Back from a supplier of line modules to machine builders. They want an enclosed SCARA sorting workcell, 100 a year. It takes loose small parts in bulk, looks at the top and underside of each, and lays them out in order for hand collection. Machine builders stand it in their own lines and fit their own tools, so it must suit many jobs.

- **Parts:** plastic and light alloy, up to 25 mm across, 10 mm thick and 50 g. Types change weekly, without new tooling.
- **Stock:** 3 litres of loose parts; at least 50 sorted parts between visits.
- **Rate:** 20 parts a minute.
- **Arm:** four axes, 500 mm reach, at least 150 mm of vertical travel, 6 kg on its shaft for builders' tools. Those tools clamp on a 20 mm h7 shaft end and need signals and two air lines of their own.
- **Room:** at most 1,150 mm wide, 1,500 mm deep and 2,500 mm high, handles and lamps included. People work from both long sides, in aisles of 700 mm, and doors must open within that.
- **Moving:** at most 750 kg. Forks 60 mm thick and 550 mm over both must lift it from any side.
- **Supply:** 230 V single-phase, 2,000 W; air at 6 bar through 8 mm hose. The air is often wet.
- **Surroundings:** dry hall, 10 to 35 °C, some dust. Dropped parts and splashes must not reach mains gear.
- **Safety:** IEC 60204-1, and guard locking to ISO 14119. Nobody gets in before the arm is at rest.
- **Price:** they will pay €40,000 each.

Our own shop welds, machines, grinds, works sheet and tube, paints and assembles. Regional suppliers offer castings of every kind, forgings, mouldings, extrusions, stampings, gears, springs and circuit boards.

**Design reasoning**

**What the brief amounts to**

The arm sees two load cases: fast sorting with a light tool, and a builder's 6 kg tool moved more slowly. I estimate the forearm without its lifting shaft at 11 kg, centred 335 mm from the shoulder when straight. With 6 kg and the 1 kg shaft at 500 mm, the shoulder bearing carries (11 × 0.335 + 7 × 0.5) × 9.81 = 70 N·m, besides the inner arm's own weight.

**1. The arm stands in a corner**

- In the middle, with a full swing, the 500 mm arm and its 47 mm nose sweep 1,094 mm. The skin's returns add 50 and the door fittings 37.5, which makes 1,181 mm against 1,150.
- So the shoulder stands in the front right corner, 207 mm right of the middle and 150 mm behind the front face. Feeder, trays and lower camera lie round it.
- A shoulder stop leaves 129° of swing. The lit field's far corner is 499.8 mm from the shoulder, and the farthest pocket 460 mm.

**2. Controls go under the table**

A control cabinet 300 mm deep on one end would bring the depth to about 1,615 mm, over the limit. Under the table the gear costs no floor. Split IP54 seals close the cable holes above it, and foam closes the table's edge along the openings. Behind the corner posts the gaps are 33 mm wide and would pass a 25 mm part, so foam corners fill them.

**3. A plate carried by a frame**

- A self-supporting 40 mm table weighs 346 kg. Even without the six frame tubes that it saves, the cell would reach about 780 kg.
- A 910 × 1,210 × 20 mm steel plate weighs 173 kg. It rests on eight pads on a welded frame of 60 × 60 × 5 mm tube. The pads are faced in one plane after welding, so the plate is not pulled crooked.
- A 175 mm pedestal lifts the arm. The raised cup is at 984 mm and the feeder's rim at 941 mm.

**4. A feeder without part-specific tooling**

- A vibrating bowl needs new tracks for each part type. A flat lit plate shaken by four voice coils needs only a new camera recipe.
- Four springs give 7.3 N/mm together. Two kilograms of parts sink the tray 2.7 mm, and 2.3 mm of the coils' 5 mm travel remains for the ±2 mm shake.
- A trough behind tops it up. Its gate passes a 12 mm layer, adjustable from 7 to 17 mm.
- One camera looks down on the plate; another looks up through a mirror at the part on the cup.
- The 25 mm cup enters a 28 mm pocket with 1.5 mm all round. At −0.85 bar it holds π/4 × 25² × 0.085 = 42 N. Smaller flats take a smaller cup in the same M5 thread; cups of 5, 10, 15 and 20 mm are to come with each cell, but are not in the model yet.

**5. We make the arm and buy its precision**

A bought arm, at perhaps €13,000, would take a third of the price. We have the structure cast, machine it ourselves, and buy motors, reducers, screw spline and belts. Shoulder and elbow each have a 400 W motor of the same type.

| Axis | Needed | Available |
|---|---|---|
| Shoulder, 80:1 | 420°/s in 0.15 s with 3 kg at the end: (11 × 0.335² + 3 × 0.5²) × 49 = 97 N·m, before inner arm and rotor | 63 rated, 137 peak |
| Elbow, 50:1 | 720°/s in 0.1 s at about 0.5 kg·m²: 63 N·m | 33 rated, 73 peak |
| Lift, 20 mm lead | 7 kg at 20 m/s²: 7 × (9.81 + 20) = 209 N | 250 rated, 600 peak |
| Roll, 10.8:1 | 6 kg at 40 mm radius of gyration, 350 rad/s²: 3.4 N·m | 3 rated, 8 peak |

- The reducers' crossed-roller bearings carry the links, so no separate joint bearings are needed.
- One 20 mm shaft both lifts and rolls. Its screw nut runs on a 24:36 belt stage; its spline nut on two stages, 48/14 × 44/14.
- The lift brake holds 1.3 × 1.5 × 2π / 0.02 = 613 N. The roll also has a brake, because a free spline nut would let the shaft screw itself down.

**6. Doors that fit the aisle**

- A single leaf over the 1,110 mm side opening would block a 700 mm aisle. Paired leaves, 548 mm wide, stand out 510 mm.
- The four upper leaves have guard locks, which release after the drives lose power, or at once with a triangular key. The four lower ones, before the mains gear, take a key.
- The ends have fixed polycarbonate windows. They need no locks.

**7. Processes for 100 a year**

- **Skin:** 1.5 and 2 mm sheet, laser-cut and folded, so there are no press tools to pay off. Inside radii equal the thickness, except at the cabinet's corners, which are rounded 20 mm outside. Edges that hands meet are broken 0.3 mm.
- **Arm base, inner arm and chassis:** A356 sand castings. Patterns are cheap beside dies; the shapes need draft, cores and stock on their seats.
- **Forearm cover:** injection-moulded PC-ABS, 3 mm thick, drawn in one pull. It is the one dear tool. At perhaps €20,000 over 500 covers it adds €40 each.
- **Pulleys, nut bracket, tool holder:** turned or milled 6061.
- **Panes:** routed polycarbonate, with holes large enough for thermal growth.

**8. Cables, hoses and wet air**

- Arm power and encoder leads enter at two plugs of different size. Those for the forearm pass through a 36 mm conduit arching from base to forearm. The builders' two air lines run in it; their signal cable is tied alongside. These air lines start in the front panel's recess and pass the table in a split seal of their own, as the other seals have no way left.
- The screen door's leads rise beside its hinge, so opening mainly twists them.
- Filter bowls drain through funnels and hoses out under the floor.

**Making list**

1. Saw and weld the base frame with its floor pan; face and tap the pads.
2. Weld posts and rails round it; paint.
3. Weld the pedestal, then grind and drill its end plates.
4. Machine the arm's three structural castings.
5. Cut, fold and coat doors, panels and roof.

**Assembly list**

1. Fit the feet, wired backplate, controller and computer.
2. Lower the table with its pedestal between the posts; bolt it down.
3. Build the arm aside, lower it onto two dowels, and screw it down.
4. Fit feeder, hopper, tray nest and lower camera.
5. Lower the upper frame with its camera; it bolts on, because table and arm come in from above.
6. Fit mullions, locks, doors, end windows, foam corners, roof and lamp.
7. Fit the end panels last; they also open the controls for service. Test earthing, stops and air.

**Check against the brief**

| Target | Verdict |
|---|---|
| 1,150 × 1,500 × 2,500 mm | met: 1,018 × 1,315 × 2,234 with buttons, isolator and lamp |
| 750 kg | met on an estimate of 650; to be weighed |
| Forks from any side | met for forks at least 945 mm long: 85 mm under the skids, 680 mm between feet at the narrow end. From the long sides the far skid takes 490 + 435 + 20 = 945 mm. From the narrow ends it would take 1,250 mm; the two skids under the floor's cross tubes cut that to 640 + 270 + 20 = 930 mm |
| Doors in a 700 mm aisle | met: 510 mm |
| 500 mm reach, 150 mm travel | met: 225 + 275 mm; 200 mm |
| 6 kg on the shaft | to be tested for shaft and bearings; the lift drive has 250 N for 209, but the supplied cup does not lift 6 kg |
| 20 mm shaft end, signals, two air lines | met: 20 h7 shaft end; 26-pole socket on the forearm; both air lines run from the front panel's recess, through a split seal with two 4 mm ways, to the arm's base and on to the forearm |
| Parts 25 × 10 mm, 50 g | met for size: 28 mm pockets, gate to 17 mm. Lifting 50 g takes 0.05 × (9.81 + 20) = 1.5 N; a 10 mm cup holds 6.7 N, but a 5 mm cup only 1.7 N, so slower moves must be worked out for it |
| Weekly change of parts | met for flats of 25 mm: a new recipe; smaller flats await the cup set, which must be added to the model |
| 3 litres; 50 parts | met: 4.0 litres behind the gate; 56 pockets |
| 20 parts a minute | open: 3 s a part, but the model's moves from pick to pocket take 0.4 + 0.4 + 0.9 + 1.2 + 0.4 + 0.4 = 3.7 s, before the way back; quicker ones must be worked out within the drives' torque, then tested |
| 230 V, 2,000 W | met: 1,500 W controller + 11.7 A × 24 V / 0.9 = 1,810 W |
| 6 bar, 8 mm hose, wet air | met: 10 bar air set, two drained filters |
| 10 to 35 °C, dust, dropped parts and splashes | met for dropped parts: foam fills the 490 − 1.5 − 455 = 33.5 mm behind the corner posts; the rest, splashes included, to be tested, once the controls' heat is worked out and fans and floor vents get the dust filters that the model lacks |
| Stop and guard standards, arm at rest | to be tested; the triangular key may free a leaf before the arm rests, so both times must be measured, and the key release delayed if it is quicker |
| €40,000 | not costed; parts and hours must be priced before release; served by our own arm, one motor type for two axes, and folded sheet |

**Trade-offs I accept, and three hazards I do not**

- The far corner of the field has almost no reach in reserve, and at the field's right edge the shoulder comes within a degree of its limit.
- The arm can still reach the right-hand doors, and when bent the front window. We set the controller's monitored zone to keep it clear.
- The drive's torque puts 137 / 0.068 = 2.0 kN on an M10 stop post, whose bending is still to be worked out. The stops do not hold a full-speed crash: with a 6 kg tool, ½ × (11 × 0.335² + 7 × 0.5²) × 7.3² = 80 J over 3 mm of urethane is about 27 kN. Longer buffers and stronger posts must be worked out for this crash and the elbow's, inner arm and rotors included; if they cost the shoulder swing, the lit field must be narrowed at its right edge.
- A 200 N pull at an upper door's foot opens its corner by several millimetres. The gap must be checked against ISO 13857, and a catch added at the foot if it is too wide.
- While the brake release is pressed, the shaft sinks unless held. A 6 kg tool can then crush a hand, so the drives short the lift and roll motors' windings whenever they are off. The slowed sinking must still be tested.

The model that follows does not yet have the longer buffers and stronger posts. We will not release the cell before they are made, the door's gap is settled and the sinking is tested.

design.py (build123d, millimetres) builds the pieces and their assembly, and ends with product, the parts list, where each made piece names the folder of its shop programs. Its other words: bodies: what moves as one, the first standing still; joins: how the copies of a body hold; joints: a tree, each at 0 in the pose drawn; stops: copies that meet at the end of a range; couples: gears, screws, belts and cables; springs: their two ends; cables: drawn only; order: each copy with the way it comes from, and how far; show: about six seconds of the product at work; yearly: how many are made in a year; spec: the ratings, loads, sizes and flows of such a product; drives: what moves each axis; tools: tool points with their payload; unit: two parts of one bought reducer or screw; tolerances: datums, sizes and fits that matter, by piece. Part 1 of 6:

FILE: design.py
"""Enclosed SCARA sorting workcell: a 500 mm four-axis arm in a glazed steel cabinet, with feeder, cameras and controls."""

import math
from functools import cache

from build123d import *


# ---------------------------------------------------------------- cabinet skin
WIDTH, DEPTH, HEIGHT = 980, 1280, 1910
FLOOR_GAP, BAND_Z, CORNER_R = 90, 1810, 20
SHEET, HEAVY_SHEET, BRACKET = 1.5, 2, 3  # each is bent to an inside radius of one thickness
EDGE_BREAK = 0.3  # on both sides of the cut edges that a hand can meet
RETURN = 25  # depth of doors, and of the flanges round each opening
END_OPENING, SIDE_OPENING = 760, 1110
LOWER_Z, UPPER_Z = (160, 680), (780, 1755)  # sill and head of the lower and upper openings
RAIL_Z = {"bottom": (FLOOR_GAP, LOWER_Z[0]), "middle": (LOWER_Z[1], UPPER_Z[0]), "top": (UPPER_Z[1], BAND_Z)}
SEAM, HINGE_SEAM, MEETING_SEAM = 3, 5, 4  # a leaf's corner swings past its post with 2.3 to spare

# ---------------------------------------------------------------- doors and panels
DOOR_W = SIDE_OPENING / 2 - HINGE_SEAM - MEETING_SEAM / 2
DOOR_Y = (DOOR_W + MEETING_SEAM) / 2
UPPER_H, LOWER_H = UPPER_Z[1] - UPPER_Z[0] - 2 * SEAM, LOWER_Z[1] - LOWER_Z[0] - 2 * SEAM
PANEL_W = END_OPENING - 2 * SEAM
PIVOT_DEPTH, PIVOT_HOLE = 14, 8.3  # concealed pivots on 8 mm shoulder screws
DOOR_PIVOT, DOOR_SWING = DOOR_W / 2 - 24, 130.8
PULL, PULL_CUT, PULL_X, PULL_DEPTH = (60, 120), (50, 110), -223, 20
LOCK_AT, LOCK_D, LOCK_TURN, CAM, MULLION = (0, 38), 16, 90, (45, 18, 3), (20, 40)  # the lower doors' cams turn behind a mullion
STIFFENER, THIN_WALL = (20, 20, 960), 2  # a closed section along the free edge of each upper door
DOOR_STOP, STOP_LAP, CATCH_RISE = (120, 75, 3), 50, 470  # upper doors shut on a stop at sill and head
UPPER_MULLION, MULLION_WALL, MULLION_SCREWS, STOP_SLOT = (20, 40, 965), 3, (20, 900), 10  # screwed behind both stops
LIGHT, LIGHT_X = (330, 685), 28  # the glazed opening of a door
PANE_T, DOOR_PANE, STRIP_W = 5, (380, 735), 24
STUD_X, STUD_Y, CROSS_STRIP_Y, CROSS_STUDS = (DOOR_PANE[0] - STRIP_W) / 2, (-320, 0, 320), (DOOR_PANE[1] - STRIP_W) / 2, 160
SCREEN, SCREEN_CUT, SCREEN_AT, SCREEN_STUDS = (420, 280), (390, 250), (-12, 256), (406, 200)
BUTTON_STRIP, BUTTON_Y, BUTTON_PITCH = (280, 62), -10, 75
PANEL_HOLE, KEY_NOTCH = 22.3, (3.2, 24.1)  # IEC 60947-5-1 mounting hole; its notch's width, and the size over hole and notch
GLAZING_BAR, GLAZING_PITCH, PANE_EDGE, SPACER_D = (750, 30, 5), 230, 20, 8  # the end windows are screwed on behind the returns
SWITCH, SWITCH_RISE, SWITCH_SCREWS = (120, 24, 45), 47.5, [(-45, 0), (15, 0)]  # a guard lock behind each upper door's pull
TONGUE, TONGUE_RISE, TONGUE_FOOT, TONGUE_SCREWS, TONGUE_PLAY = (14, 32, 3), 87.5, 6, 24, 3  # rises are above the opening's middle
KEY_WAY = 11  # through each upper pull, for the key of the lock's auxiliary release (ISO 14119)
LOOM_D, LOOM_FOOT, LOOM_STUD, LOOM_CLIP = 16, (472, -420, 880), (DOOR_PIVOT - 30, -40), (12, 1, 17)  # the screen door's leads
EARTH_STUD, FLOOR_STUDS, PANEL_STUD = (5, 16), (770, 1000), (330, 60)  # flush-head earth studs
DOOR_STUD = {"Lower door": (DOOR_PIVOT - 30, 0), "Screen door": (DOOR_PIVOT - 30, 110)}
PANEL_SCREWS, LEDGE = (720, 480), (500, 35, 22)
AIR_RECESS, AIR_AT = (345, 225, 80), (138, -92)  # places on a panel are given as seen from inside
PORT_RECESS, PORT_AT = (140, 225, 70), (-255, -92)
PORT_X, PORT_Y = (40, -20), (17, -40, -92)  # two small grommets, two large ones, two air couplings
AIR_PITCH, AIR_X, AIR_Y, AIR_OUT, DRAIN_D = 74, 30, 62, 38, 45
DRAIN_WAYS = [(-AIR_AT[0] - AIR_X + i * AIR_PITCH, -520) for i in (-1, 1)]  # where the condensate leaves through the floor
FAN, FAN_SCREWS, FAN_AT, ISOLATOR_AT, MAINS_AT = 120, 105, [(-180, 110), (0, 110)], (240, 200), (240, -150)  # rear face
MAINS_THREAD = (20, 1.5)  # EN 62444 cable gland

# ---------------------------------------------------------------- frames and table
TUBE, TUBE_WALL, UPPER_TUBE, UPPER_WALL = 60, 5, 40, 5
FRAME_X, FRAME_Y = WIDTH / 2 - RETURN - TUBE / 2, DEPTH / 2 - RETURN - TUBE / 2
TABLE_Z, TABLE_T, PAD, PAD_STOCK = UPPER_Z[0], 20, (40, 60, 15), 5  # the pads are faced and tapped on the welded frame
TABLE_GAP, GASKET_H = 10, 15  # the table is lowered between the skin's returns; foam closes the gap afterwards
TABLE = (WIDTH - 2 * (RETURN + TABLE_GAP), DEPTH - 2 * (RETURN + TABLE_GAP))
SKID = (40, 15, 680)  # forks lift on these, 5 under the skin
FRAME_Z = (LOWER_Z[0] - TUBE, TABLE_Z - TABLE_T - PAD[2])
CROSS_Y, PAD_Y = 270, (-470, -160, 160, 470)
FOOT_AT, FOOT_D, FOOT_PLATE = (385, 575), 90, (120, 120, 20)
POST_X, POST_Y, POST_FOOT, POST_SCREWS = 432, 575, (80, 56, 8), [(392, 558), (392, 584)]  # four of these threads take the table's lifting eyes
TIE, TIE_X = (80, 80), 355
ROOF_SCREW_Y = (-450, 0, 450)
BEAM_Y, BEAM_Z, HANGER_W, HANGER_FOOT, HANGER_SCREWS = -189, 1745, 100, 70, 60
BEAM_SCREW_X, CAMERA_RISE, CAMERA_SCREWS, CAMERA_PLATE_SCREWS = (357, 387), 55, 20, 60
CAMERA_SPACER = (30, 30, 13)  # room for the lens's rings and their lock screws
FLOOR_PAN = (2 * FRAME_X - TUBE - 4, 2 * FRAME_Y)
BACKPLATE, BACKPLATE_Z, BACKPLATE_SCREWS = (720, 470), sum(FRAME_Z) / 2, (2 * CROSS_Y, 430)
DIN_L, DIN_Y, DIN_SCREWS = 640, (135, -45), 440
OUTPUT_BOARD, OUTPUT_AT, BOARD_T, BOARD_INSET, BOARD_RISE = (80, 60), (-90, -170), 1.6, 4, 8
OUTPUT_PLUGS = {"supply": (-24, 22), "inputs": (14, 22), "valves": (-17, -22), "lamps": (14, -22)}
VALVE_AT, VALVE_SCREWS = (120, -170), 60
CONTROLLER, CONTROLLER_AT, CONTROLLER_SCREWS = (280, 425, 125), (-230, 0), (235, 445)
COMPUTER, COMPUTER_AT, COMPUTER_SCREWS = (180, 230, 80), (260, 0), (130, 250)
SMALL_GROMMET, TABLE_EARTH, VIEWER_Y = 14, (200, 200), -536
SEAL_D, SEAL_COLLAR, SEAL_WALL, SEAL_SQUEEZE = 40, 8, 3, 0.5
SEALS = {  # split cable seals, IP54, close the table over the mains gear: their places, and each cable's diameter and place in them
    "Arm": ([(370, -350)], [(12, -9.5, 0), (10, 1, -9.5), (10, 1, 9.5), (6, 11.5, 4), (6, 11.5, -4), (3, -10, -11.5)]),
    "Post": ([(384, -430)], [(7, 8, 0), (4, 8, 9), (5, 8, -9), (3, 0, 12), (5, -2, -11), (5, -10, -6)]),
    "Feeder": ([(230, 20)], [(4, x, y) for x in (-7, 7) for y in (-9, 0, 9)]),
    "Viewer": ([(30, VIEWER_Y)], [(5, 0, -4), (5, 0, 4)]),
    "Lock": ([(375, 0), (-375, 0)], [(4, 0, -8), (4, 0, 8)]),
    "User": ([(388, -500)], [(4, -6, -6), (4, -6, 6)]),  # the air lines of builders' tools
}
LAMP_AT, LAMP_D, LAMP_CIRCLE = (394, -520), 55, 54

# ---------------------------------------------------------------- process equipment
FEEDER_AT = (-32, -231)  # set where the arm reaches the whole field, between its full stretch and the shoulder's rear limit
FEEDER, DECK_T = (232, 336, 125), 10  # the tray clears the screws in its top over the coils' whole travel
TRAY, TRAY_Z, TRAY_WINDOW, FEED_PLATE_T = (224, 324, 27), 914, (190, 250), 5
FIELD, RIM_H, RIM_LEDGE = (184, 244), 20, 3  # the rim keeps parts on the lit field, all of it in the arm's reach
COILS, COIL_D, COIL_H, SHAKE, COIL_TRAVEL, MOUNT = (176, 284), 44, 80, 2, 5, (20, 20)  # inside the feeder
FEEDER_SCREWS, FEEDER_SIDE_SCREWS, BACKLIGHT, BACKLIGHT_SCREWS = (120, 160), 160, (220, 256, 12), (206, 160)
SPRING_D, SPRING_WIRE, SPRING_COILS, SPRING_FREE, SPRING_L = 18, 1.4, 4, 27, TRAY_Z - MOUNT[1] - TABLE_Z - DECK_T - COIL_H
EDGE_SCREW_Z, LIMITER = DECK_T / 2 + 1, (8, 13, 1)  # the limiters' sleeve, flange and its thickness
HOPPER_AT, TROUGH, TROUGH_SCREWS = (FEEDER_AT[0], 116), (140, 520, 90), (40, 120)  # hopper
SPOUT, SPOUT_SLOPE = (130, 20), 60  # as far as the arm reaches, the trough's sides stay under the carried part
GATE_GAP, GATE_SET, GATE_FLANGE, GATE_SCREW_Z = 12, 5, 30, (42, 72)  # the gate holds the heap back, and passes a layer of 7 to 17
STAND, STAND_SCREWS, VIBRATOR, VIBRATOR_SCREWS = (110, 220, 68), (142, 180), (70, 170, 100), (50, 190)
NEST_AT, NEST, NEST_POSTS, NEST_POST = (250, -155), (276, 210), (252, 186), (20, 110)  # sorting trays
SORT_TRAY, SORT_TRAY_X, SORT_PINS = (136, 250, 15), 70, 182  # both ends overhang the nest, for the fingers
POCKET, POCKET_PITCH, POCKET_ROWS = (28, 6), 32, (4, 7)  # the cup enters a pocket with 1.5 to spare all round
VIEWER_AT, VIEWER, VIEWER_EYE, VIEWER_AXIS = (-154, VIEWER_Y), (238, 96, 101), -66, 45
VIEWER_FOOT, VIEWER_END_SCREWS = (22, 44), 68
VIEWER_SCREWS, VIEWER_SIDE_SCREWS, VIEWER_CAMERA_X, RING_LIGHT, RING_SCREWS = VIEWER[0] + VIEWER_FOOT[0], 130, 20, (82, 62), 72
CAMERA_BODY = (29, 42)

# ---------------------------------------------------------------- arm: axes
J1_AT, L1, L2 = (207, -490), 225, 275
J1_POSE, J2_POSE, J4_POSE = -9, 18, 38
J1_RANGE, J2_RANGE, J4_RANGE, LIFT_RANGE = 125, 142, 360, (-160, 40)
J1_FRONT = 4  # in this cell a stop keeps the shoulder from turning further toward the front window
PEDESTAL, PEDESTAL_PLATE, PEDESTAL_WALL, PEDESTAL_R = (220, 170, 175), 19.5, 6, 16
PEDESTAL_SEAT, PEDESTAL_PINS = 0.5, 150  # it stands on a milled seat and two dowels
PEDESTAL_SCREWS, FOOT_THREAD, DOWEL_SEAT, DOWEL_DEPTH, PLATE_STOCK = (150, 90), 13, 10, 12, 0.5
CAST_DRAFT, CAST_FILLET, STOCK = 1.5, 3, 2.5

# ---------------------------------------------------------------- arm: base, +x toward its front, z from its foot
BASE_H, BASE_R, BASE_REAR, BASE_WALL, BASE_DECK = 180, 65, 135, 7, 18
FOOT_H, FOOT_MIDDLE, FOOT_SCREWS, FOOT_PINS = 14, -44, (184, 148), [(-20, 75), (-110, -75)]
BASE_BORE, CONDUIT_X, CONDUIT_THREAD = 88, -106, (32, 1.5)
REAR_PLATE, REAR_Z, REAR_WINDOW, REAR_SCREWS = (96, 130), 93, (70, 108, 9), (84, 110)  # rear of the base
SOCKETS, AIR_INLETS = [(-16, -35), (19, -6)], [(-24, -2), (22, -42)]
POWER_OVERSIZE = 6  # the motors' connector is so much wider than the encoders', and neither plug fits the other's socket
ARM_EARTH = (0, 30)
BATTERY_BOARD, BATTERY_Y, BATTERY_PLUG, CELL_AT, CELL_PEGS = (60, 40), 30, (22, 0), (-7, -1), 16.95
MOTOR_FLANGE_T, MOTOR_FLANGE_BOSS = 6, 12
STOP_R, TAIL_R, J1_PIN, J2_PIN, BUFFER_WALL = 72, 68, 12, 10, 3  # stop pins meet cap screws in urethane sleeves
J1_POST_ANGLE, CELL_POST_ANGLE, J2_POST_ANGLE, J1_POST, J2_POST = 140, 195 + J1_FRONT, 155, 10, 8

# ---------------------------------------------------------------- arm: inner arm, z from its underside
ARM_Z, ARM_H, ARM_R, ARM_WALL, ARM_SKIN, ARM_EDGE = 200, 55, (60, 52), 9, 7, 5
SHOULDER_POCKET, SHOULDER_SEAT, SHOULDER_WEB, HEAD_RECESS = 90, 26, 18, 62
ELBOW_WEB, ELBOW_SPOT, PILOT_DEPTH, RIB, CROSS_RIB_X = 14, 46, 2, 10, 146
CAP_D, CAP_CIRCLE, UNDER_SCREWS = 84, 72, [(110, 0), (CROSS_RIB_X, 36), (CROSS_RIB_X, -36), (L1 + 42, 0)]

# ---------------------------------------------------------------- arm: forearm, z from its underside
FORE_Z, FORE_R, FORE_REAR, SEAM_Z, FORE_TOP = 265, (63, 47), 57, 60, 223
FORE_WALL, FORE_FLOOR, TONGUE_H, SKIRT, NOSE_DROP = 7, 8, 4, 8, 7
COVER_WALL, COVER_EDGE, COVER_BOSS, COVER_BOSS_TOP, QUILL_HOLE = 3, 9, 68, 214, 41
COVER_BLEND = 2  # where the turret meets the brow; one wall more inside
COVER_SLOPE = [(138, FORE_TOP), (240, 189), (330, 126)]
COVER_FLUTE, FLUTE_Z = (2, 34), 70  # depth and width of the sunk panel in its back, and where it begins
COVER_WINDOW, COVER_SCREWS = (-26, 92, 30), [(x, y) for x in (25, 64) for y in (-38, 38)]
ELBOW_POCKET, DECK_Z = 96, (34, 46)  # all that follows lies under the cover
NOSE_BOSS_Z, IDLER_SEAT_Z, IDLER_BOSS, IDLER_RELIEF = 19, 18, 34, (14, 1.5)
ROLL_X, LIFT_X, IDLER_X = 69, 125, 178.5
ROLLER, ROLLER_AT, ROLLER_SEAT_Z, ROLLER_STUD = (30, 17), (207, 14.3), 23, (8, 12)
THROW, ECCENTRIC_PILOT, ECCENTRIC_NECK, ECCENTRIC_FLANGE, ECCENTRIC_SEAT_Z = 2.5, 36, 26, (54, 4), 2  # the roller stands on an eccentric
ECCENTRIC_PAD_Z, ECCENTRIC_CIRCLE, ECCENTRIC_SWING, SPANNER_HOLE, SPANNER_SPAN = 11, 45, 40, (4, 5), 24
ROLL_FACE, LIFT_FACE, MOTOR_PLATE_T, BRIDGE_Z = 74, 104, 5, (94, 106)
ROLL_PLATE, LIFT_PLATE = (44, 90), (64, 96)
ROLL_SLOTS, LIFT_SLOTS = [(x, y) for x in (-10, 10) for y in (-37, 37)], [(x, y) for x in (-15, 5) for y in (-40, 40)]
BRIDGE_X, BRIDGE_Y, BRIDGE_PITCH = 226, 38.5, 20
SPACERS, SPACER_L, CONDUIT_PLATE_T = [(0, 41.5), (0, -41.5), (-36.5, 0)], 170, 4
USER_AIR, USER_SOCKET, TOOL_AIR = [(78, 16), (54, 16)], (62, -12), [(130, 11), (130, -11)]
TUBE_WAYS, TUBE_BUSH = [(16, 23), (-16, 23)], 9
RELEASE_AT, RELEASE_THREAD = (35, -19), (12, 1)  # the button that frees both brakes
STEM_THREAD, SOCKET_THREAD = (10, 1), (20, 1.5)
UNION_THREAD, UNION_L = {4: (12, 1), 6: (14, 1)}, 14  # push-in bulkhead unions, by tube

# ---------------------------------------------------------------- arm: drives
SERVO = {  # IEC-style servo flanges: frame, pilot, bolt circle, bolt, shaft, and the lengths of body, brake and rotor
    400: dict(frame=60, pilot=50, circle=70, bolt=5, flange=7, shaft=14, reach=30, body=68, brake=0, rotor=(34, 35)),
    200: dict(frame=60, pilot=50, circle=70, bolt=5, flange=7, shaft=14, reach=30, body=52, brake=40, rotor=(34, 20)),
    100: dict(frame=40, pilot=30, circle=46, bolt=4, flange=5, shaft=8, reach=25, body=52, brake=34, rotor=(21, 24)),
}
ENCODER_H, MOTOR_PILOT = 18, 2.5
REDUCER = {  # strain wave units by size: flange, body, pilot and output diameters, bolt circles, length, and how far the motor shaft enters
    25: dict(flange=110, body=84, pilot=68, circle=98, bolt=5, wave=61, output=60, output_circle=44, length=40, seal=76, shaft=12),
    20: dict(flange=90, body=68, pilot=56, circle=80, bolt=4, wave=49, output=50, output_circle=34, length=46, seal=58, shaft=18),
}
REDUCER_FLANGE_T, J1_RATIO, J2_RATIO = 8, 80, 50
MOTOR_SEAL, PORT_SEAL, SEAL_CORD, SEAL_GROOVE = 53, 5, 1.5, (2, 1.15)  # O-rings by bore, and the width and depth of their grooves
BELT_PITCH, PITCH_LINE, BELT_BACK, GROOVE_D, GROOVE_DEPTH, TIP_R = 5, 0.57, 1.7, 3.2, 2.15, 0.5  # HTD 5M
KEY = {8: (3, 1.8, 1.4), 10: (3, 1.8, 1.4), 14: (5, 3, 2.3)}  # DIN 6885, by shaft: side, and depths in shaft and hub; 8 has the servo maker's 3 mm key
PULLEY_FLANGE, END_WASHER = 1.5, (20, 5.3, 2)
PULLEY = {  # teeth, their width, bore, hub diameter and height, and whether the hub stands on the flange
    "pinion": (14, 17, 8, 20, 7, True),
    "lift": (24, 17, 14, 28, 7, True),
    "idler": (48, 11, 10, 24, 7, False),
    "spline": (44, 17, 30, 44, 2.5, False),
    "screw": (36, 17, 30, 44, 2.5, False),
}
ROLL_LOW_Z, ROLL_HIGH_Z, LIFT_BELT_Z = 28.5, 51, 74.5  # where the teeth of each stage begin
QUILL_D, QUILL_BORE, QUILL_L, QUILL_Z, LEAD = 20, 14, 495, -115, 20
NUT_RING, NUT_FLANGE, NUT_CIRCLE, NUT_D, NUT_L, NUT_BOLTS = 56, (72, 6), 64, 44, 48, 37
COLLAR, LOWER_COLLAR_Z, BUFFER_L = (38, 12), -82, 63
IDLER_BEARING, IDLER_FLOAT = (7, 19, 6), 0.3  # 607; the upper one floats
HOLDER, HOLDER_Z, HOLDER_SET_Z, PORT_Z, EJECTOR_SCREWS = 36, (-35, 25), (8, 18), -20, 18
STEM_L, CUP = 110, (25, 15)  # one sprung cup and its ejector, with straight fittings only

PITCH = {3: 0.5, 4: 0.7, 5: 0.8, 6: 1, 8: 1.25, 10: 1.5, 16: 2}  # ISO metric coarse
CLEAR = {3: 3.4, 4: 4.5, 5: 5.5, 6: 6.6, 8: 9, 10: 11}  # ISO 273 medium
HEAD_D = {3: 5.5, 4: 7, 5: 8.5, 6: 10, 8: 13, 10: 16}  # ISO 4762
CLINCH_HOLE = {3: 4.2, 4: 5.4, 5: 6.4, 6: 8.7}
M3_DEPTH, M4_DEPTH, M5_DEPTH, M6_DEPTH = 8, 9, 10, 13  # blind threads
SLIP, LEAD_IN = 0.03, 0.5  # play of a pilot, taken off the shaft, and the chamfer that leads it in


# ================================================================ features
ORIGIN = [(0, 0)]
CUT = Mode.SUBTRACT
STANDING = (Align.CENTER, Align.CENTER, Align.MIN)


def grid(x, y, at=(0, 0)):
    """The four corners of a rectangle."""
    return [(at[0] + i * x / 2, at[1] + j * y / 2) for i in (-1, 1) for j in (-1, 1)]


def pair(x=0, y=0, at=(0, 0)):
    return [(at[0] + i * x / 2, at[1] + i * y / 2) for i in (-1, 1)]


def polar(r, angle, at=(0, 0)):
    return (at[0] + r * math.cos(math.radians(angle)), at[1] + r * math.sin(math.radians(angle)))


def ring(d, count, start=0, at=(0, 0)):
    """A bolt circle."""
    return [polar(d / 2, start + 360 * k / count, at) for k in range(count)]


def tight(d):
    """The reamed hole into which a dowel is pressed."""
    return round(d - (0.02 if d <= 6 else 0.03), 2)


def moved(points, by):
    return [(x + by[0], y + by[1]) for x, y in points]


def block(size, z0, z1, at=ORIGIN, r=0, mode=Mode.ADD, on=Plane.XY):
    """Extrudes a rectangle with corners of radius r at each point."""
    with BuildSketch(on.offset(z0)) as plan:
        with Locations(*at):
            RectangleRounded(size[0], size[1], r) if r else Rectangle(size[0], size[1])
    extrude(plan.sketch, z1 - z0, dir=on.z_dir, mode=mode)


def boss(d, z0, z1, at=ORIGIN, mode=Mode.ADD, on=Plane.XY):
    with Locations(*[on.location * Pos(x, y, min(z0, z1)) for x, y in at]):
        Cylinder(d / 2, abs(z1 - z0), align=STANDING, mode=mode)


def hole(d, z0, z1, at=ORIGIN, on=Plane.XY):
    boss(d, z0, z1, at, CUT, on)


def tapped(d, face, depth, at=ORIGIN, on=Plane.XY):
    """A blind thread from face, upward if depth is positive; the tap drill runs three pitches on."""
    hole(d, face, face + depth, at, on)
    hole(d - PITCH[d], face, face + depth + math.copysign(3 * PITCH[d], depth), at, on)


def turned(profile, at=ORIGIN, mode=Mode.ADD):
    """Revolves a half section, given as (radius, z), about an upright axis at each point."""
    with BuildSketch(Plane.XZ) as half:
        Polygon(*profile, align=None)
    solid = revolve(half.sketch, Axis.Z, mode=Mode.PRIVATE)
    with Locations(*at):
        add(solid, mode=mode)


def lead_in(d, face, way, at=ORIGIN, size=LEAD_IN):
    """Chamfers the mouth of a bore that runs from face in the direction way."""
    turned([(0, face), (d / 2 + size, face), (d / 2, face + way * size), (0, face + way * size)], at, CUT)


def countersunk(d, face, bottom, at):
    """Seat for an ISO 10642 screw."""
    hole(CLEAR[d], face, bottom, at)
    lead_in(CLEAR[d], face, math.copysign(1, bottom - face), at, (2.24 * d - CLEAR[d]) / 2)


def slot_plan(length, width, at, angle=0):
    with BuildSketch() as plan:
        with Locations(at):
            SlotOverall(length, width, rotation=angle)
    return plan.sketch


def cut_slot(plan, z0, z1, on=Plane.XY):
    extrude(on.offset(z0) * plan, z1 - z0, dir=on.z_dir, mode=CUT)


def keyed_hole(at):
    """Takes a 22 mm device that is turned; its lug lies in the notch."""
    reach = KEY_NOTCH[1] - PANEL_HOLE / 2
    hole(PANEL_HOLE, 0, SHEET, [at])
    block((reach, KEY_NOTCH[0]), 0, SHEET, [(at[0] + reach / 2, at[1])], mode=CUT)


def hexagon(flats, z0, z1, mode=Mode.ADD):
    with BuildSketch(Plane.XY.offset(z0)) as plan:
        RegularPolygon(flats / 2, 6, major_radius=False)
    extrude(plan.sketch, z1 - z0, mode=mode)


def folded(points, t, radii=None):
    """Section of a folded sheet, through points on its middle line."""
    line = [Vector(p) for p in points]
    sides = [Vector(0, 0, 1).cross(b - a).normalized() for a, b in zip(line, line[1:])]
    mitres = [sides[0], *[(m + n) / (1 + m.dot(n)) for m, n in zip(sides, sides[1:])], sides[-1]]
    left, right = ([p + m * (way * t / 2) for p, m in zip(line, mitres)] for way in (1, -1))
    with BuildSketch() as section:
        Polygon(*left, *right[::-1], align=None)
        for k, r in enumerate(radii or [t] * (len(line) - 2), 1):
            inner, outer = (left, right) if sides[k - 1].cross(sides[k]).Z > 0 else (right, left)
            fillet(section.vertices().sort_by_distance(inner[k])[0], r)
            fillet(section.vertices().sort_by_distance(outer[k])[0], r + t)
    return section.sketch


def cut_edges(sheet, t):
    """The outline and cut-outs on both sides of a sheet; round holes are left out, as studs and clinch nuts need them sharp."""
    sides = sheet.faces().filter_by(lambda f: 2 * f.area > t * sum(e.length for e in f.edges()))
    edges = [e for f in sides for e in f.edges()]
    return [e for e in edges if not e.is_closed and edges.count(e) == 1]


def break_edges(edges, size):
    """A size of 0 leaves them as the laser cuts them."""
    if size:
        chamfer(edges, size)


def channel(length, width, depth, t, on=Plane.YZ, edge=0):
    """A web on z = 0 with two flanges that rise to depth."""
    side = (width - t) / 2
    with BuildPart(mode=Mode.PRIVATE) as section:
        extrude(on * folded([(-side, depth), (-side, t / 2), (side, t / 2), (side, depth)], t), length / 2, both=True)
        break_edges(cut_edges(section, t), edge)
    add(section.part)


def pan(size, t, edge=0):
    """A face on z = 0 with four flanges and relieved corners."""
    channel(size[0] - 4 * t, size[1], size[2], t, Plane.YZ, edge)
    channel(size[1] - 4 * t, size[0], size[2], t, Plane.XZ, edge)


def box_tube(size, wall, z0, z1, r=0):
    r = r or 1.5 * wall
    block(size, z0, z1, r=r)
    block((size[0] - 2 * wall, size[1] - 2 * wall), z0, z1, r=r - wall, mode=CUT)


def link_plan(length, radii, inset=0, rear=None):
    """Two circles and their tangents; rear cuts the first one flat."""
    a, b = radii[0] - inset, radii[1] - inset
    lean = math.degrees(math.acos((a - b) / length))
    with BuildSketch() as plan:
        with BuildLine():
            ThreePointArc(polar(a, lean), (-a, 0), polar(a, -lean))
            Line(polar(a, -lean), polar(b, -lean, (length, 0)))
            ThreePointArc(polar(b, -lean, (length, 0)), (length + b, 0), polar(b, lean, (length, 0)))
            Line(polar(b, lean, (length, 0)), polar(a, lean))
        make_face()
        if rear:
            split(bisect_by=Plane.YZ.offset(inset - rear))
            fillet(plan.vertices().group_by(Axis.X)[0], max(14 - inset, 3))
    return plan.sketch


def drafted(plan, z0, z1, mode=Mode.ADD, draft=CAST_DRAFT):
    """Extrudes a plan from z0 to z1, narrowing on the way."""
    with BuildPart() as solid:
        extrude(Plane.XY.offset(z0) * plan, abs(z1 - z0), dir=(0, 0, math.copysign(1, z1 - z0)))
        sides = [f for f in solid.faces() if abs(f.normal_at().Z) < 0.01]
        neutral = Plane((0, 0, z0), z_dir=(0, 0, z1 - z0))
    result = solid.solid().draft(sides, neutral, draft)
    if mode != Mode.PRIVATE:
        add(result, mode=mode)
    return result


# ================================================================ base frame and table
def frame_tube(length):
    box_tube((TUBE, TUBE), TUBE_WALL, -length / 2, length / 2)


def upper_tube(length):
    box_tube((UPPER_TUBE, UPPER_TUBE), UPPER_WALL, -length / 2, length / 2)


LEG_L, UPRIGHT_L = FRAME_Z[1] - FRAME_Z[0], FRAME_Z[1] - FRAME_Z[0] - 2 * TUBE
LONG_L, CROSS_L = 2 * FRAME_Y - TUBE, 2 * FRAME_X - TUBE
TUBE_TOP = Plane.ZX  # a lying tube's upper wall: along the tube, across it, up
UPRIGHT_TAPS = pair(BACKPLATE_SCREWS[1])


def make_leg():
    with BuildPart() as leg:
        frame_tube(LEG_L)
    return leg.part


PAD_HOLE, PAD_HOLES = 16, [(y, 0) for y in PAD_Y]


def make_long_tube():
    """Drill and tap run out into the holes under the pads; the sill tubes lie the other way up, and drain by them."""
    with BuildPart() as tube:
        frame_tube(LONG_L)
        hole(PAD_HOLE, 0, TUBE, PAD_HOLES, TUBE_TOP)
    return tube.part


def make_mullion():
    with BuildPart() as tube:
        box_tube(MULLION, THIN_WALL, -UPRIGHT_L / 2, UPRIGHT_L / 2)
    return tube.part


def make_fork_skid():
    with BuildPart() as bar:
        block(SKID, -SKID[2] / 2, SKID[2] / 2)
    return bar.part


def make_cross_tube():
    with BuildPart() as tube:
        frame_tube(CROSS_L)
    return tube.part


STEM_HOLE, STEM_HOLES = 18, pair(2 * FOOT_AT[0], 0, (0, FRAME_Y - FOOT_AT[1]))


def make_foot_tube():
    """The stems of two levelling feet rise into it."""
    with BuildPart() as tube:
        frame_tube(CROSS_L)
        hole(STEM_HOLE, -TUBE, 0, STEM_HOLES, TUBE_TOP)
    return tube.part


def make_upright():
    with BuildPart() as tube:
        frame_tube(UPRIGHT_L)
        chamfer(tube.edges().filter_by(Plane.XY), EDGE_BREAK)
        hole(5, 0, TUBE, UPRIGHT_TAPS, TUBE_TOP)
    return tube.part


FOOT_PLATE_AT = (FRAME_X + TUBE / 2 - FOOT_PLATE[0] / 2 - 2, FRAME_Y + TUBE / 2 - FOOT_PLATE[1] / 2 - 2)
FOOT_TAP = [(FOOT_AT[0] - FOOT_PLATE_AT[0], FOOT_AT[1] - FOOT_PLATE_AT[1])]


def make_foot_plate():
    with BuildPart() as plate:
        block(FOOT_PLATE, -FOOT_PLATE[2] / 2, FOOT_PLATE[2] / 2, r=4)
        hole(16, -FOOT_PLATE[2], FOOT_PLATE[2], FOOT_TAP)
    return plate.part


def pad_blank(stock=0):
    with BuildPart() as pad:
        block(PAD, 0, PAD[2] + stock, r=4)
    return pad.part


def make_table_pad():
    with BuildPart() as pad:
        add(pad_blank())
        hole(10, 0, PAD[2])
    return pad.part


PEDESTAL_AT = (J1_AT[0] - FOOT_MIDDLE, J1_AT[1])
TABLE_BOLTS = [(i * FRAME_X, y) for i in (-1, 1) for y in PAD_Y]
TABLE_COUNTERBORE = (18, 11)
POST_BOLTS = [(i * x, j * y) for i in (-1, 1) for j in (-1, 1) for x, y in POST_SCREWS]
LOOM_BRACKET, LOOM_BRACKET_AT = (48, 30), (LOOM_FOOT[0] - LOOM_CLIP[2], LOOM_FOOT[1] + LOOM_D / 2 + LOOM_CLIP[1])
LOOM_SCREWS = pair(22, 0, (-20, 19))
TABLE_TAPS = {
    8: POST_BOLTS,
    6: grid(*FEEDER_SCREWS, FEEDER_AT) + grid(*STAND_SCREWS, HOPPER_AT) + pair(VIEWER_SCREWS, 0, VIEWER_AT),
    5: moved(LOOM_SCREWS, LOOM_BRACKET_AT),
}
TABLE_HOLES = {10: grid(*PEDESTAL_SCREWS, PEDESTAL_AT), 6: grid(*NEST_POSTS, NEST_AT)}
TABLE_THREAD = {8: 13, 6: 12, 5: 12}
TABLE_SEAT, TABLE_DOWELS = (PEDESTAL[0] + 4, PEDESTAL[1] + 4, PEDESTAL_R + 2), pair(PEDESTAL_PINS, 0, PEDESTAL_AT)


def make_table():
    with BuildPart() as table:
        block(TABLE, -TABLE_T, 0, r=6)
        block(TABLE_SEAT, -PEDESTAL_SEAT, 0, [PEDESTAL_AT], TABLE_SEAT[2], CUT)
        hole(tight(6), -PEDESTAL_SEAT - DOWEL_SEAT, 0, TABLE_DOWELS)
        hole(SEAL_D, -TABLE_T, 0, [at for places, _ in SEALS.values() for at in places])
        tapped(5, -TABLE_T, M5_DEPTH, [TABLE_EARTH])
        hole(CLEAR[10], -TABLE_T, 0, TABLE_BOLTS)
        hole(TABLE_COUNTERBORE[0], -TABLE_COUNTERBORE[1], 0, TABLE_BOLTS)
        for d, points in TABLE_HOLES.items():
            hole(CLEAR[d], -TABLE_T, 0, points)
        for d, points in TABLE_TAPS.items():
            tapped(d, 0, -TABLE_THREAD[d], points)
    return table.part


LOOM_CLIP_AT = (0, LOOM_FOOT[2] - TABLE_Z)


def make_loom_bracket():
    """Holds the foot of the screen door's loom; drawn about the clip's screw."""
    (width, foot), t = LOOM_BRACKET, BRACKET
    with BuildPart() as bracket:
        section = Plane.YZ.offset(8) * folded([(foot, t / 2), (t / 2, t / 2), (t / 2, LOOM_CLIP_AT[1] + 10)], t)
        extrude(section, width, dir=(-1, 0, 0))
        hole(CLEAR[5], 0, t, LOOM_SCREWS)
        hole(CLINCH_HOLE[5], -t, 0, [LOOM_CLIP_AT], Plane.XZ)
    return bracket.part


# ================================================================ skin
def rail_length(wall, level):
    """Rails lie between the posts' flanges; at sill and head of the sides they run on past them, to butt on the posts' faces."""
    return END_OPENING if wall == "end" else SIDE_OPENING if level == "middle" else SIDE_OPENING + 4 * SHEET


def make_corner_post(edge=EDGE_BREAK):
    x, y, t = (WIDTH - SHEET) / 2, (DEPTH - SHEET) / 2, SHEET
    jamb_x, jamb_y = (END_OPENING + t) / 2, (SIDE_OPENING + t) / 2
    line = [(jamb_x, DEPTH / 2 - RETURN), (jamb_x, y), (x, y), (x, jamb_y), (WIDTH / 2 - RETURN, jamb_y)]
    with BuildPart() as post:
        extrude(Plane.XY.offset(FLOOR_GAP) * folded(line, t, [t, CORNER_R - t, t]), BAND_Z - FLOOR_GAP, dir=(0, 0, 1))
        break_edges(cut_edges(post, t), edge)
        for level in ("bottom", "top"):
            block((2 * WIDTH, rail_length("side", level)), *RAIL_Z[level], mode=CUT)
    return post.part


def make_mirrored_corner_post(edge=EDGE_BREAK):
    with BuildPart() as post:
        add(mirror(make_corner_post(edge), Plane.YZ, Mode.PRIVATE))
    return post.part


SIDE_PIVOTS = [(i * (DOOR_Y + DOOR_PIVOT), PIVOT_DEPTH) for i in (-1, 1)]
TIE_NUTS = pair(2 * TIE_X, 0, (0, PIVOT_DEPTH))
RAIL_NUTS = {  # clinch nuts of each rail: upper (1) or lower (-1) flange, thread, places along the rail and in from its face
    ("side", "bottom"): [(1, 6, SIDE_PIVOTS)],
    ("side", "middle"): [(1, 6, SIDE_PIVOTS), (-1, 6, SIDE_PIVOTS)],
    ("side", "top"): [(-1, 6, SIDE_PIVOTS)],
    ("end", "bottom"): [],
    ("end", "middle"): [],
    ("end", "top"): [(1, 5, TIE_NUTS)],
}


def make_rail(wall, level, edge):
    height = RAIL_Z[level][1] - RAIL_Z[level][0]
    with BuildPart() as rail:
        channel(rail_length(wall, level), height, RETURN, HEAVY_SHEET, edge=edge)
        for flange, d, points in RAIL_NUTS[wall, level]:
            hole(CLINCH_HOLE[d], 0, -flange * height, points, Plane.XZ)
    return rail.part


def make_side_bottom_rail(edge=EDGE_BREAK):
    return make_rail("side", "bottom", edge)


def make_side_middle_rail(edge=EDGE_BREAK):
    return make_rail("side", "middle", edge)


def make_side_top_rail(edge=EDGE_BREAK):
    return make_rail("side", "top", edge)


def make_end_bottom_rail(edge=EDGE_BREAK):
    return make_rail("end", "bottom", edge)


def make_end_middle_rail(edge=EDGE_BREAK):
    return make_rail("end", "middle", edge)


def make_end_top_rail(edge=EDGE_BREAK):
    return make_rail("end", "top", edge)


LEDGE_NUTS = pair(0, PANEL_SCREWS[1], ((PANEL_SCREWS[0] - END_OPENING) / 2, 0))


def make_panel_ledge():
    with BuildPart() as ledge:
        extrude(Plane.XZ * folded([(-LEDGE[1], SHEET / 2), (-SHEET / 2, SHEET / 2), (-SHEET / 2, LEDGE[2])], SHEET), LEDGE[0] / 2, both=True)
        hole(CLINCH_HOLE[5], 0, SHEET, LEDGE_NUTS)
    return ledge.part


def end_panel():
    channel(PANEL_W, LOWER_H, RETURN - 5, SHEET)
    hole(CLEAR[6], 0, SHEET, grid(*PANEL_SCREWS))
    hole(EARTH_STUD[0], 0, SHEET, [PANEL_STUD])


def make_front_panel(edge=EDGE_BREAK):
    with BuildPart() as panel:
        end_panel()
        block(AIR_RECESS, 0, SHEET, [AIR_AT], 1, CUT)
        block(PORT_RECESS, 0, SHEET, [PORT_AT], 1, CUT)
        break_edges(cut_edges(panel, SHEET), edge)
    return panel.part


def vent(at, length, count, pitch=12):
    """A row of slots for cooling air."""
    block((length, 6), -HEAVY_SHEET, HEAVY_SHEET, [(at[0], at[1] + pitch * (k - (count - 1) / 2)) for k in range(count)], 2.9, CUT)


def make_rear_panel(edge=EDGE_BREAK):
    with BuildPart() as panel:
        end_panel()
        for at in FAN_AT:
            vent(at, 90, 8)
            hole(CLEAR[4], 0, SHEET, grid(FAN_SCREWS, FAN_SCREWS, at))
        break_edges(cut_edges(panel, SHEET), edge)
        keyed_hole(ISOLATOR_AT)
        hole(MAINS_THREAD[0] + 0.5, 0, SHEET, [MAINS_AT])
    return panel.part


def recess(size):
    """Its back wall lies on z = 0, and its mouth opens toward +z."""
    pan((size[0] + 2 * SHEET, size[1] + 2 * SHEET, size[2]), SHEET)


AIR_SCREWS = pair(AIR_PITCH, 0, (-AIR_X, AIR_Y))
AIR_BODY, AIR_ELBOW, AIR_VALVE_PORT = (54, 52, 54), 14, 74
AIR_HOSE_HOLES = [(-AIR_X - AIR_PITCH - AIR_BODY[0] / 2 - AIR_ELBOW, AIR_Y), (-AIR_X + AIR_PITCH + AIR_BODY[0] / 2 + AIR_VALVE_PORT, AIR_Y)]


DRAINS = pair(2 * AIR_PITCH, 0, (-AIR_X, AIR_OUT))


def make_air_recess():
    with BuildPart() as box:
        recess(AIR_RECESS)
        hole(DRAIN_D, 0, AIR_RECESS[1], DRAINS, Plane.XZ)
        hole(CLEAR[5], 0, SHEET, AIR_SCREWS)
        hole(SMALL_GROMMET, 0, SHEET, AIR_HOSE_HOLES)
    return box.part


PORTS = [(-x, y) for y in PORT_Y for x in PORT_X]


def make_port_recess():
    with BuildPart() as box:
        recess(PORT_RECESS)
        hole(SMALL_GROMMET, 0, SHEET, PORTS[:2])
        hole(PANEL_HOLE, 0, SHEET, PORTS[2:])
    return box.part


# ================================================================ doors and windows
def door(height, edge):
    """Face on z = 0, flanges inward, pivots at +x."""
    pan((DOOR_W, height, RETURN), SHEET, edge)
    hole(PIVOT_HOLE, -height, height, [(DOOR_PIVOT, PIVOT_DEPTH)], Plane.XZ)
    block(PULL_CUT, 0, SHEET, [(PULL_X, 0)], 3, CUT)


PANE_STUDS = [(i * STUD_X, y) for i in (-1, 1) for y in STUD_Y] + grid(CROSS_STUDS, 2 * CROSS_STRIP_Y)
BUTTONS = [(BUTTON_PITCH * (1.5 - k), 0) for k in range(4)]


def make_lower_door(edge=EDGE_BREAK):
    with BuildPart() as leaf:
        door(LOWER_H, edge)
        hole(EARTH_STUD[0], 0, SHEET, [DOOR_STUD["Lower door"]])
    return leaf.part


def make_glazed_door(edge=EDGE_BREAK):
    with BuildPart() as leaf:
        door(UPPER_H, edge)
        block(LIGHT, 0, SHEET, [(LIGHT_X, 0)], 3, CUT)
        break_edges(leaf.edges(Select.LAST).filter_by(Plane.XY), edge)
        hole(4, 0, SHEET, moved(PANE_STUDS, (LIGHT_X, 0)))
    return leaf.part


def make_screen_door(edge=EDGE_BREAK):
    with BuildPart() as leaf:
        door(UPPER_H, edge)
        block(SCREEN_CUT, 0, SHEET, [SCREEN_AT], 2, CUT)
        hole(CLEAR[4], 0, SHEET, grid(*SCREEN_STUDS, SCREEN_AT))
        stop, *others = moved(BUTTONS, (0, BUTTON_Y))
        keyed_hole(stop)
        hole(PANEL_HOLE, 0, SHEET, others)
        hole(EARTH_STUD[0], 0, SHEET, [DOOR_STUD["Screen door"], LOOM_STUD])
    return leaf.part


PANE_HOLE = 6.5  # leaves the polycarbonate room to grow


def make_door_pane():
    with BuildPart() as pane:
        block(DOOR_PANE, 0, PANE_T, r=5)
        hole(PANE_HOLE, 0, PANE_T, PANE_STUDS)
    return pane.part


def make_retaining_strip():
    with BuildPart() as strip:
        block((STRIP_W, DOOR_PANE[1]), 0, SHEET, r=3)
        hole(5, 0, SHEET, [(0, y) for y in STUD_Y])
    return strip.part


def make_cross_strip():
    with BuildPart() as strip:
        block((2 * STUD_X - STRIP_W - 2, STRIP_W), 0, SHEET, r=3)
        hole(5, 0, SHEET, pair(CROSS_STUDS))
    return strip.part


def make_button_strip(edge=EDGE_BREAK):
    with BuildPart() as strip:
        block(BUTTON_STRIP, 0, SHEET, r=3)
        break_edges(cut_edges(strip, SHEET), edge)
        keyed_hole(BUTTONS[0])
        hole(PANEL_HOLE, 0, SHEET, BUTTONS[1:])
    return strip.part


STIFFENER_Y = MEETING_SEAM / 2 + 2 * SHEET + STIFFENER[0] / 2
TONGUE_TAPS, CATCH_AT = pair(TONGUE_SCREWS, 0, (TONGUE_RISE, 0)), (CATCH_RISE, 0)
TUBE_SIDE = Plane.ZY


def make_door_stiffener():
    """Keeps the leaf from twisting; it carries the catch at its head, and the lock's tongue above the pull, on either side."""
    with BuildPart() as tube:
        box_tube(STIFFENER, THIN_WALL, -STIFFENER[2] / 2, STIFFENER[2] / 2)
        hole(4, 0, STIFFENER[1], [CATCH_AT], TUBE_TOP)
        hole(4, -STIFFENER[0], STIFFENER[0], TONGUE_TAPS, TUBE_SIDE)
    return tube.part


STOP_RISE = (UPPER_Z[1] - UPPER_Z[0] + DOOR_STOP[1]) / 2 - STOP_LAP


def make_door_stop():
    """Drawn as at the sill; its slots let the mullion find its height."""
    with BuildPart() as plate:
        block(DOOR_STOP, 0, DOOR_STOP[2], r=5)
        for at in pair(MULLION_SCREWS[0], 0, (0, STOP_RISE - MULLION_SCREWS[1] / 2)):
            cut_slot(slot_plan(STOP_SLOT, CLEAR[5], at, 90), 0, DOOR_STOP[2])
    return plate.part


MULLION_TAPS, SWITCH_TAPS = grid(*MULLION_SCREWS[::-1]), moved(SWITCH_SCREWS, (SWITCH_RISE, 0))


def make_upper_mullion():
    """Carries a guard lock on each side; it goes in after the table, which it overhangs."""
    with BuildPart() as tube:
        box_tube(UPPER_MULLION, MULLION_WALL, -UPPER_MULLION[2] / 2, UPPER_MULLION[2] / 2)
        hole(5, 0, UPPER_MULLION[0], MULLION_TAPS, TUBE_SIDE)
        hole(5, -UPPER_MULLION[1], UPPER_MULLION[1], SWITCH_TAPS, TUBE_TOP)
    return tube.part


OPENING_H = UPPER_Z[1] - UPPER_Z[0]
BAR_X, BAR_Y = (END_OPENING + GLAZING_BAR[1]) / 2 + SHEET, (OPENING_H + GLAZING_BAR[1]) / 2 + HEAVY_SHEET
GLAZING = [((-BAR_X, 0), 90), ((BAR_X, 0), 90), ((0, BAR_Y), 0)]  # the bars at both jambs and the head, from the opening's middle
GLAZING_SCREWS = [(GLAZING_PITCH * (k - 1.5), 0) for k in range(4)]
WINDOW_HOLE = SPACER_D + 2  # leaves the polycarbonate room to grow
WINDOW_HOLES = [polar(along, angle, at) for at, angle in GLAZING for along, _ in GLAZING_SCREWS]
WINDOW_W, WINDOW_Y = 2 * (BAR_X + PANE_EDGE), (-OPENING_H / 2 - TABLE_T, BAR_Y + PANE_EDGE)


def make_end_window():
    """A fixed guard: screwed on along three edges, and its foot stands in the slot between sill and table."""
    with BuildPart() as pane:
        block((WINDOW_W, WINDOW_Y[1] - WINDOW_Y[0]), 0, PANE_T, [(0, sum(WINDOW_Y) / 2)], 5)
        hole(WINDOW_HOLE, 0, PANE_T, WINDOW_HOLES)
    return pane.part


def make_glazing_bar():
    """Stitch-welded to the edge of a return; the welds are dressed flush under the pane."""
    with BuildPart() as bar:
        block(GLAZING_BAR, 0, GLAZING_BAR[2])
        hole(5, 0, GLAZING_BAR[2], GLAZING_SCREWS)
    return bar.part


def make_glazing_strip():
    with BuildPart() as strip:
        block(GLAZING_BAR, 0, HEAVY_SHEET, r=3)
        hole(CLEAR[5] + 0.5, 0, HEAVY_SHEET, GLAZING_SCREWS)
    return strip.part


# ================================================================ upper frame, roof and camera beam
POST_L = HEIGHT - HEAVY_SHEET - TABLE_Z - POST_FOOT[2]
ROOF_RAIL_Z = HEIGHT - HEAVY_SHEET - UPPER_TUBE / 2
ROOF_TAPS = [(y, 0) for y in ROOF_SCREW_Y]
HANGER_TAPS = pair(HANGER_SCREWS, 0, (BEAM_Y, 0)) + pair(HANGER_SCREWS, 0, (-BEAM_Y, 0))
POST_FOOT_AT = (TABLE[0] / 2 - POST_FOOT[0] / 2, POST_Y + UPPER_TUBE / 2 + 3 - POST_FOOT[1] / 2)
TIE_AT = (POST_X - UPPER_TUBE / 2 - TIE[0] / 2, POST_Y - UPPER_TUBE / 2 + TIE[1] / 2)
BEAM_L = 2 * (POST_X - UPPER_TUBE / 2 - 3 * BRACKET)
BEAM_TAPS = [(i * x, 0) for i in (-1, 1) for x in BEAM_SCREW_X]
CAMERA_TAPS = pair(CAMERA_PLATE_SCREWS, 0, (FEEDER_AT[0], 0))


def make_upper_post():
    with BuildPart() as tube:
        upper_tube(POST_L)
    return tube.part

def make_roof_rail():
    with BuildPart() as tube:
        upper_tube(2 * POST_Y - UPPER_TUBE)
        hole(5, 0, UPPER_TUBE, ROOF_TAPS, TUBE_TOP)
        hole(5, 0, UPPER_TUBE, HANGER_TAPS, TUBE_SIDE)
    return tube.part


def make_roof_cross_rail():
    with BuildPart() as tube:
        upper_tube(2 * POST_X - UPPER_TUBE)
    return tube.part


def make_post_foot():
    with BuildPart() as plate:
        block(POST_FOOT, -POST_FOOT[2] / 2, POST_FOOT[2] / 2, r=6)
        hole(CLEAR[8] + 1, -POST_FOOT[2], POST_FOOT[2], moved(POST_SCREWS, (-POST_FOOT_AT[0], -POST_FOOT_AT[1])))
    return plate.part


def make_top_tie():
    with BuildPart() as plate:
        block(TIE, -BRACKET / 2, BRACKET / 2, r=2)
        hole(CLEAR[6], -BRACKET, BRACKET, [(TIE_X - TIE_AT[0], DEPTH / 2 - PIVOT_DEPTH - TIE_AT[1])])
    return plate.part


def make_band_half(edge=EDGE_BREAK):
    x, y = (WIDTH - SHEET) / 2, (DEPTH - SHEET) / 2
    line = [(-x, -SIDE_OPENING / 2), (-x, -y), (x, -y), (x, SIDE_OPENING / 2)]
    with BuildPart() as band:
        extrude(folded(line, SHEET, [CORNER_R - SHEET] * 2), HEIGHT - BAND_Z, dir=(0, 0, 1))
        break_edges(cut_edges(band, SHEET), edge)
    return band.part


ROOF_SCREWS = [(i * POST_X, y) for i in (-1, 1) for y in ROOF_SCREW_Y]
LAMP_SCREWS = ring(LAMP_CIRCLE, 3, 60, LAMP_AT)


def make_roof():
    with BuildPart() as roof:
        block((WIDTH - 2 * SHEET, DEPTH - 2 * SHEET), 0, HEAVY_SHEET, r=CORNER_R - SHEET)
        hole(CLEAR[6], 0, HEAVY_SHEET, ROOF_SCREWS)
        hole(CLINCH_HOLE[4], 0, HEAVY_SHEET, LAMP_SCREWS)
        hole(SMALL_GROMMET, 0, HEAVY_SHEET, [LAMP_AT])
    return roof.part


HANGER_RISE = ROOF_RAIL_Z - BEAM_Z + UPPER_TUBE / 2 + BRACKET
HANGER_HOLES = [(x - POST_X + UPPER_TUBE / 2, 0) for x in BEAM_SCREW_X]


def make_beam_hanger():
    t = BRACKET
    with BuildPart() as hanger:
        extrude(Plane.XZ * folded([(-HANGER_FOOT, t / 2), (-t / 2, t / 2), (-t / 2, HANGER_RISE + 14)], t), HANGER_W / 2, both=True)
        hole(CLEAR[6], 0, t, HANGER_HOLES)
        hole(CLEAR[6], -t, 0, pair(HANGER_SCREWS, 0, (0, HANGER_RISE)), Plane.YZ)
    return hanger.part


def make_camera_beam():
    with BuildPart() as tube:
        upper_tube(BEAM_L)
        hole(5, 0, -UPPER_TUBE, BEAM_TAPS, TUBE_TOP)
        hole(5, 0, UPPER_TUBE, CAMERA_TAPS, TUBE_SIDE)
    return tube.part


def make_camera_plate():
    with BuildPart() as plate:
        block((CAMERA_PLATE_SCREWS + 20, CAMERA_RISE + 40), 0, BRACKET, [(0, CAMERA_RISE / 2)], 5)
        block((CLEAR[5], 16), 0, BRACKET, pair(CAMERA_PLATE_SCREWS), 2.7, CUT)
        hole(CLEAR[3], 0, BRACKET, pair(CAMERA_SCREWS, 0, (0, CAMERA_RISE)))
    return plate.part


def make_camera_spacer():
    with BuildPart() as spacer:
        block(CAMERA_SPACER, 0, CAMERA_SPACER[2])
        hole(CLEAR[3], 0, CAMERA_SPACER[2], pair(CAMERA_SCREWS))
    return spacer.part


# ================================================================ control compartment
FLOOR_NUTS = grid(*CONTROLLER_SCREWS, CONTROLLER_AT) + grid(*COMPUTER_SCREWS, COMPUTER_AT)
OUTPUT_HOLES = grid(OUTPUT_BOARD[0] - 2 * BOARD_INSET, OUTPUT_BOARD[1] - 2 * BOARD_INSET)
DIN_HOLES = [(i * DIN_SCREWS / 2, y) for i in (-1, 0, 1) for y in DIN_Y]
BACKPLATE_NUTS = DIN_HOLES + pair(VALVE_SCREWS, 0, VALVE_AT)
EARTH_AT = (330, -170)


def make_floor_pan(edge=EDGE_BREAK):
    with BuildPart() as floor:
        block(FLOOR_PAN, 0, HEAVY_SHEET, r=5)
        block((TUBE + 20, TUBE + 20), 0, HEAVY_SHEET, pair(0, 2 * CROSS_Y), 3, CUT)
        hole(CLINCH_HOLE[5], 0, HEAVY_SHEET, FLOOR_NUTS)
        hole(EARTH_STUD[0], 0, HEAVY_SHEET, grid(*FLOOR_STUDS))
        hole(SMALL_GROMMET, 0, HEAVY_SHEET, DRAIN_WAYS)
        for at in pair(400, 0, (0, -420)):
            vent(at, 160, 9)
        break_edges(cut_edges(floor, HEAVY_SHEET), edge)
    return floor.part


def make_backplate():
    with BuildPart() as plate:
        block(BACKPLATE, 0, HEAVY_SHEET, r=5)
        hole(CLEAR[6], 0, HEAVY_SHEET, grid(*BACKPLATE_SCREWS))
        hole(CLINCH_HOLE[4], 0, HEAVY_SHEET, BACKPLATE_NUTS)
        hole(CLINCH_HOLE[3], 0, HEAVY_SHEET, moved(OUTPUT_HOLES, OUTPUT_AT))
        hole(EARTH_STUD[0], 0, HEAVY_SHEET, [EARTH_AT])
    return plate.part


def make_output_board():
    with BuildPart() as board:
        block(OUTPUT_BOARD, 0, BOARD_T)
        hole(3.2, 0, BOARD_T, OUTPUT_HOLES)
    return board.part


# ================================================================ feeder, hopper, trays and upward camera
def deck_size(housing):
    """The plate that a folded housing closes round."""
    return (housing[0] - 2 * SHEET - 0.4, housing[1] - 2 * SHEET - 0.4)


FEEDER_DECK, VIEWER_DECK = deck_size(FEEDER), deck_size(VIEWER)
HOUSING_LIFT, FEEDER_PORT_Z = 1, 42


def make_feeder_base():
    with BuildPart() as base:
        block(FEEDER_DECK, 0, DECK_T, r=3)
        hole(CLEAR[6], 0, DECK_T, grid(*FEEDER_SCREWS))
        countersunk(6, 0, DECK_T, grid(*COILS))
        for way in (-1, 1):
            tapped(4, way * FEEDER_DECK[0] / 2, -way * M4_DEPTH, pair(FEEDER_SIDE_SCREWS, 0, (0, EDGE_SCREW_Z)), Plane.YZ)
    return base.part


def make_feeder_housing():
    """Drawn with its top on z = 0."""
    with BuildPart() as housing:
        pan(FEEDER, SHEET)
        block(TRAY_WINDOW, 0, SHEET, r=10, mode=CUT)
        hole(MOUNT[0] + 4, 0, SHEET, grid(*COILS))
        hole(CLEAR[4], 0, SHEET, grid(*BACKLIGHT_SCREWS))
        hole(CLEAR[4], -FEEDER[0], FEEDER[0], pair(FEEDER_SIDE_SCREWS, 0, (0, FEEDER[2] + HOUSING_LIFT - EDGE_SCREW_Z)), Plane.YZ)
        hole(PANEL_HOLE, 0, -FEEDER[1], [(0, FEEDER[2] + HOUSING_LIFT - FEEDER_PORT_Z)], Plane.XZ)
    return housing.part


def make_feeder_tray():
    with BuildPart() as tray:
        pan(TRAY, HEAVY_SHEET)
        block(TRAY_WINDOW, 0, HEAVY_SHEET, r=10, mode=CUT)
        hole(CLEAR[5], 0, HEAVY_SHEET, grid(*COILS))
    return tray.part


LIMITER_HOLE = LIMITER[0] + 1  # leaves the acetal room to grow over the backlight
FEED_PLATE, FIELD_R, RIM_WELL, LIMITER_L = (TRAY[0] - 4 * HEAVY_SHEET, TRAY[1] - 4 * HEAVY_SHEET), 12, LIMITER[1] + 3, FEED_PLATE_T + RIM_LEDGE


def make_feeder_plate():
    with BuildPart() as plate:
        block(FEED_PLATE, 0, FEED_PLATE_T, r=3)
        hole(LIMITER_HOLE, 0, FEED_PLATE_T, grid(*COILS))
    return plate.part


def make_feeder_rim():
    with BuildPart() as rim:
        block(FEED_PLATE, 0, RIM_H, r=3)
        block(FIELD, 0, RIM_H, r=FIELD_R, mode=CUT)
        hole(LIMITER_HOLE, 0, RIM_H, grid(*COILS))
        hole(RIM_WELL, RIM_LEDGE, RIM_H, grid(*COILS))
    return rim.part


def make_feeder_spring():
    with BuildPart() as spring:
        boss(SPRING_D, 0, SPRING_L)
        hole(SPRING_D - 2 * SPRING_WIRE, 0, SPRING_L)
    return spring.part
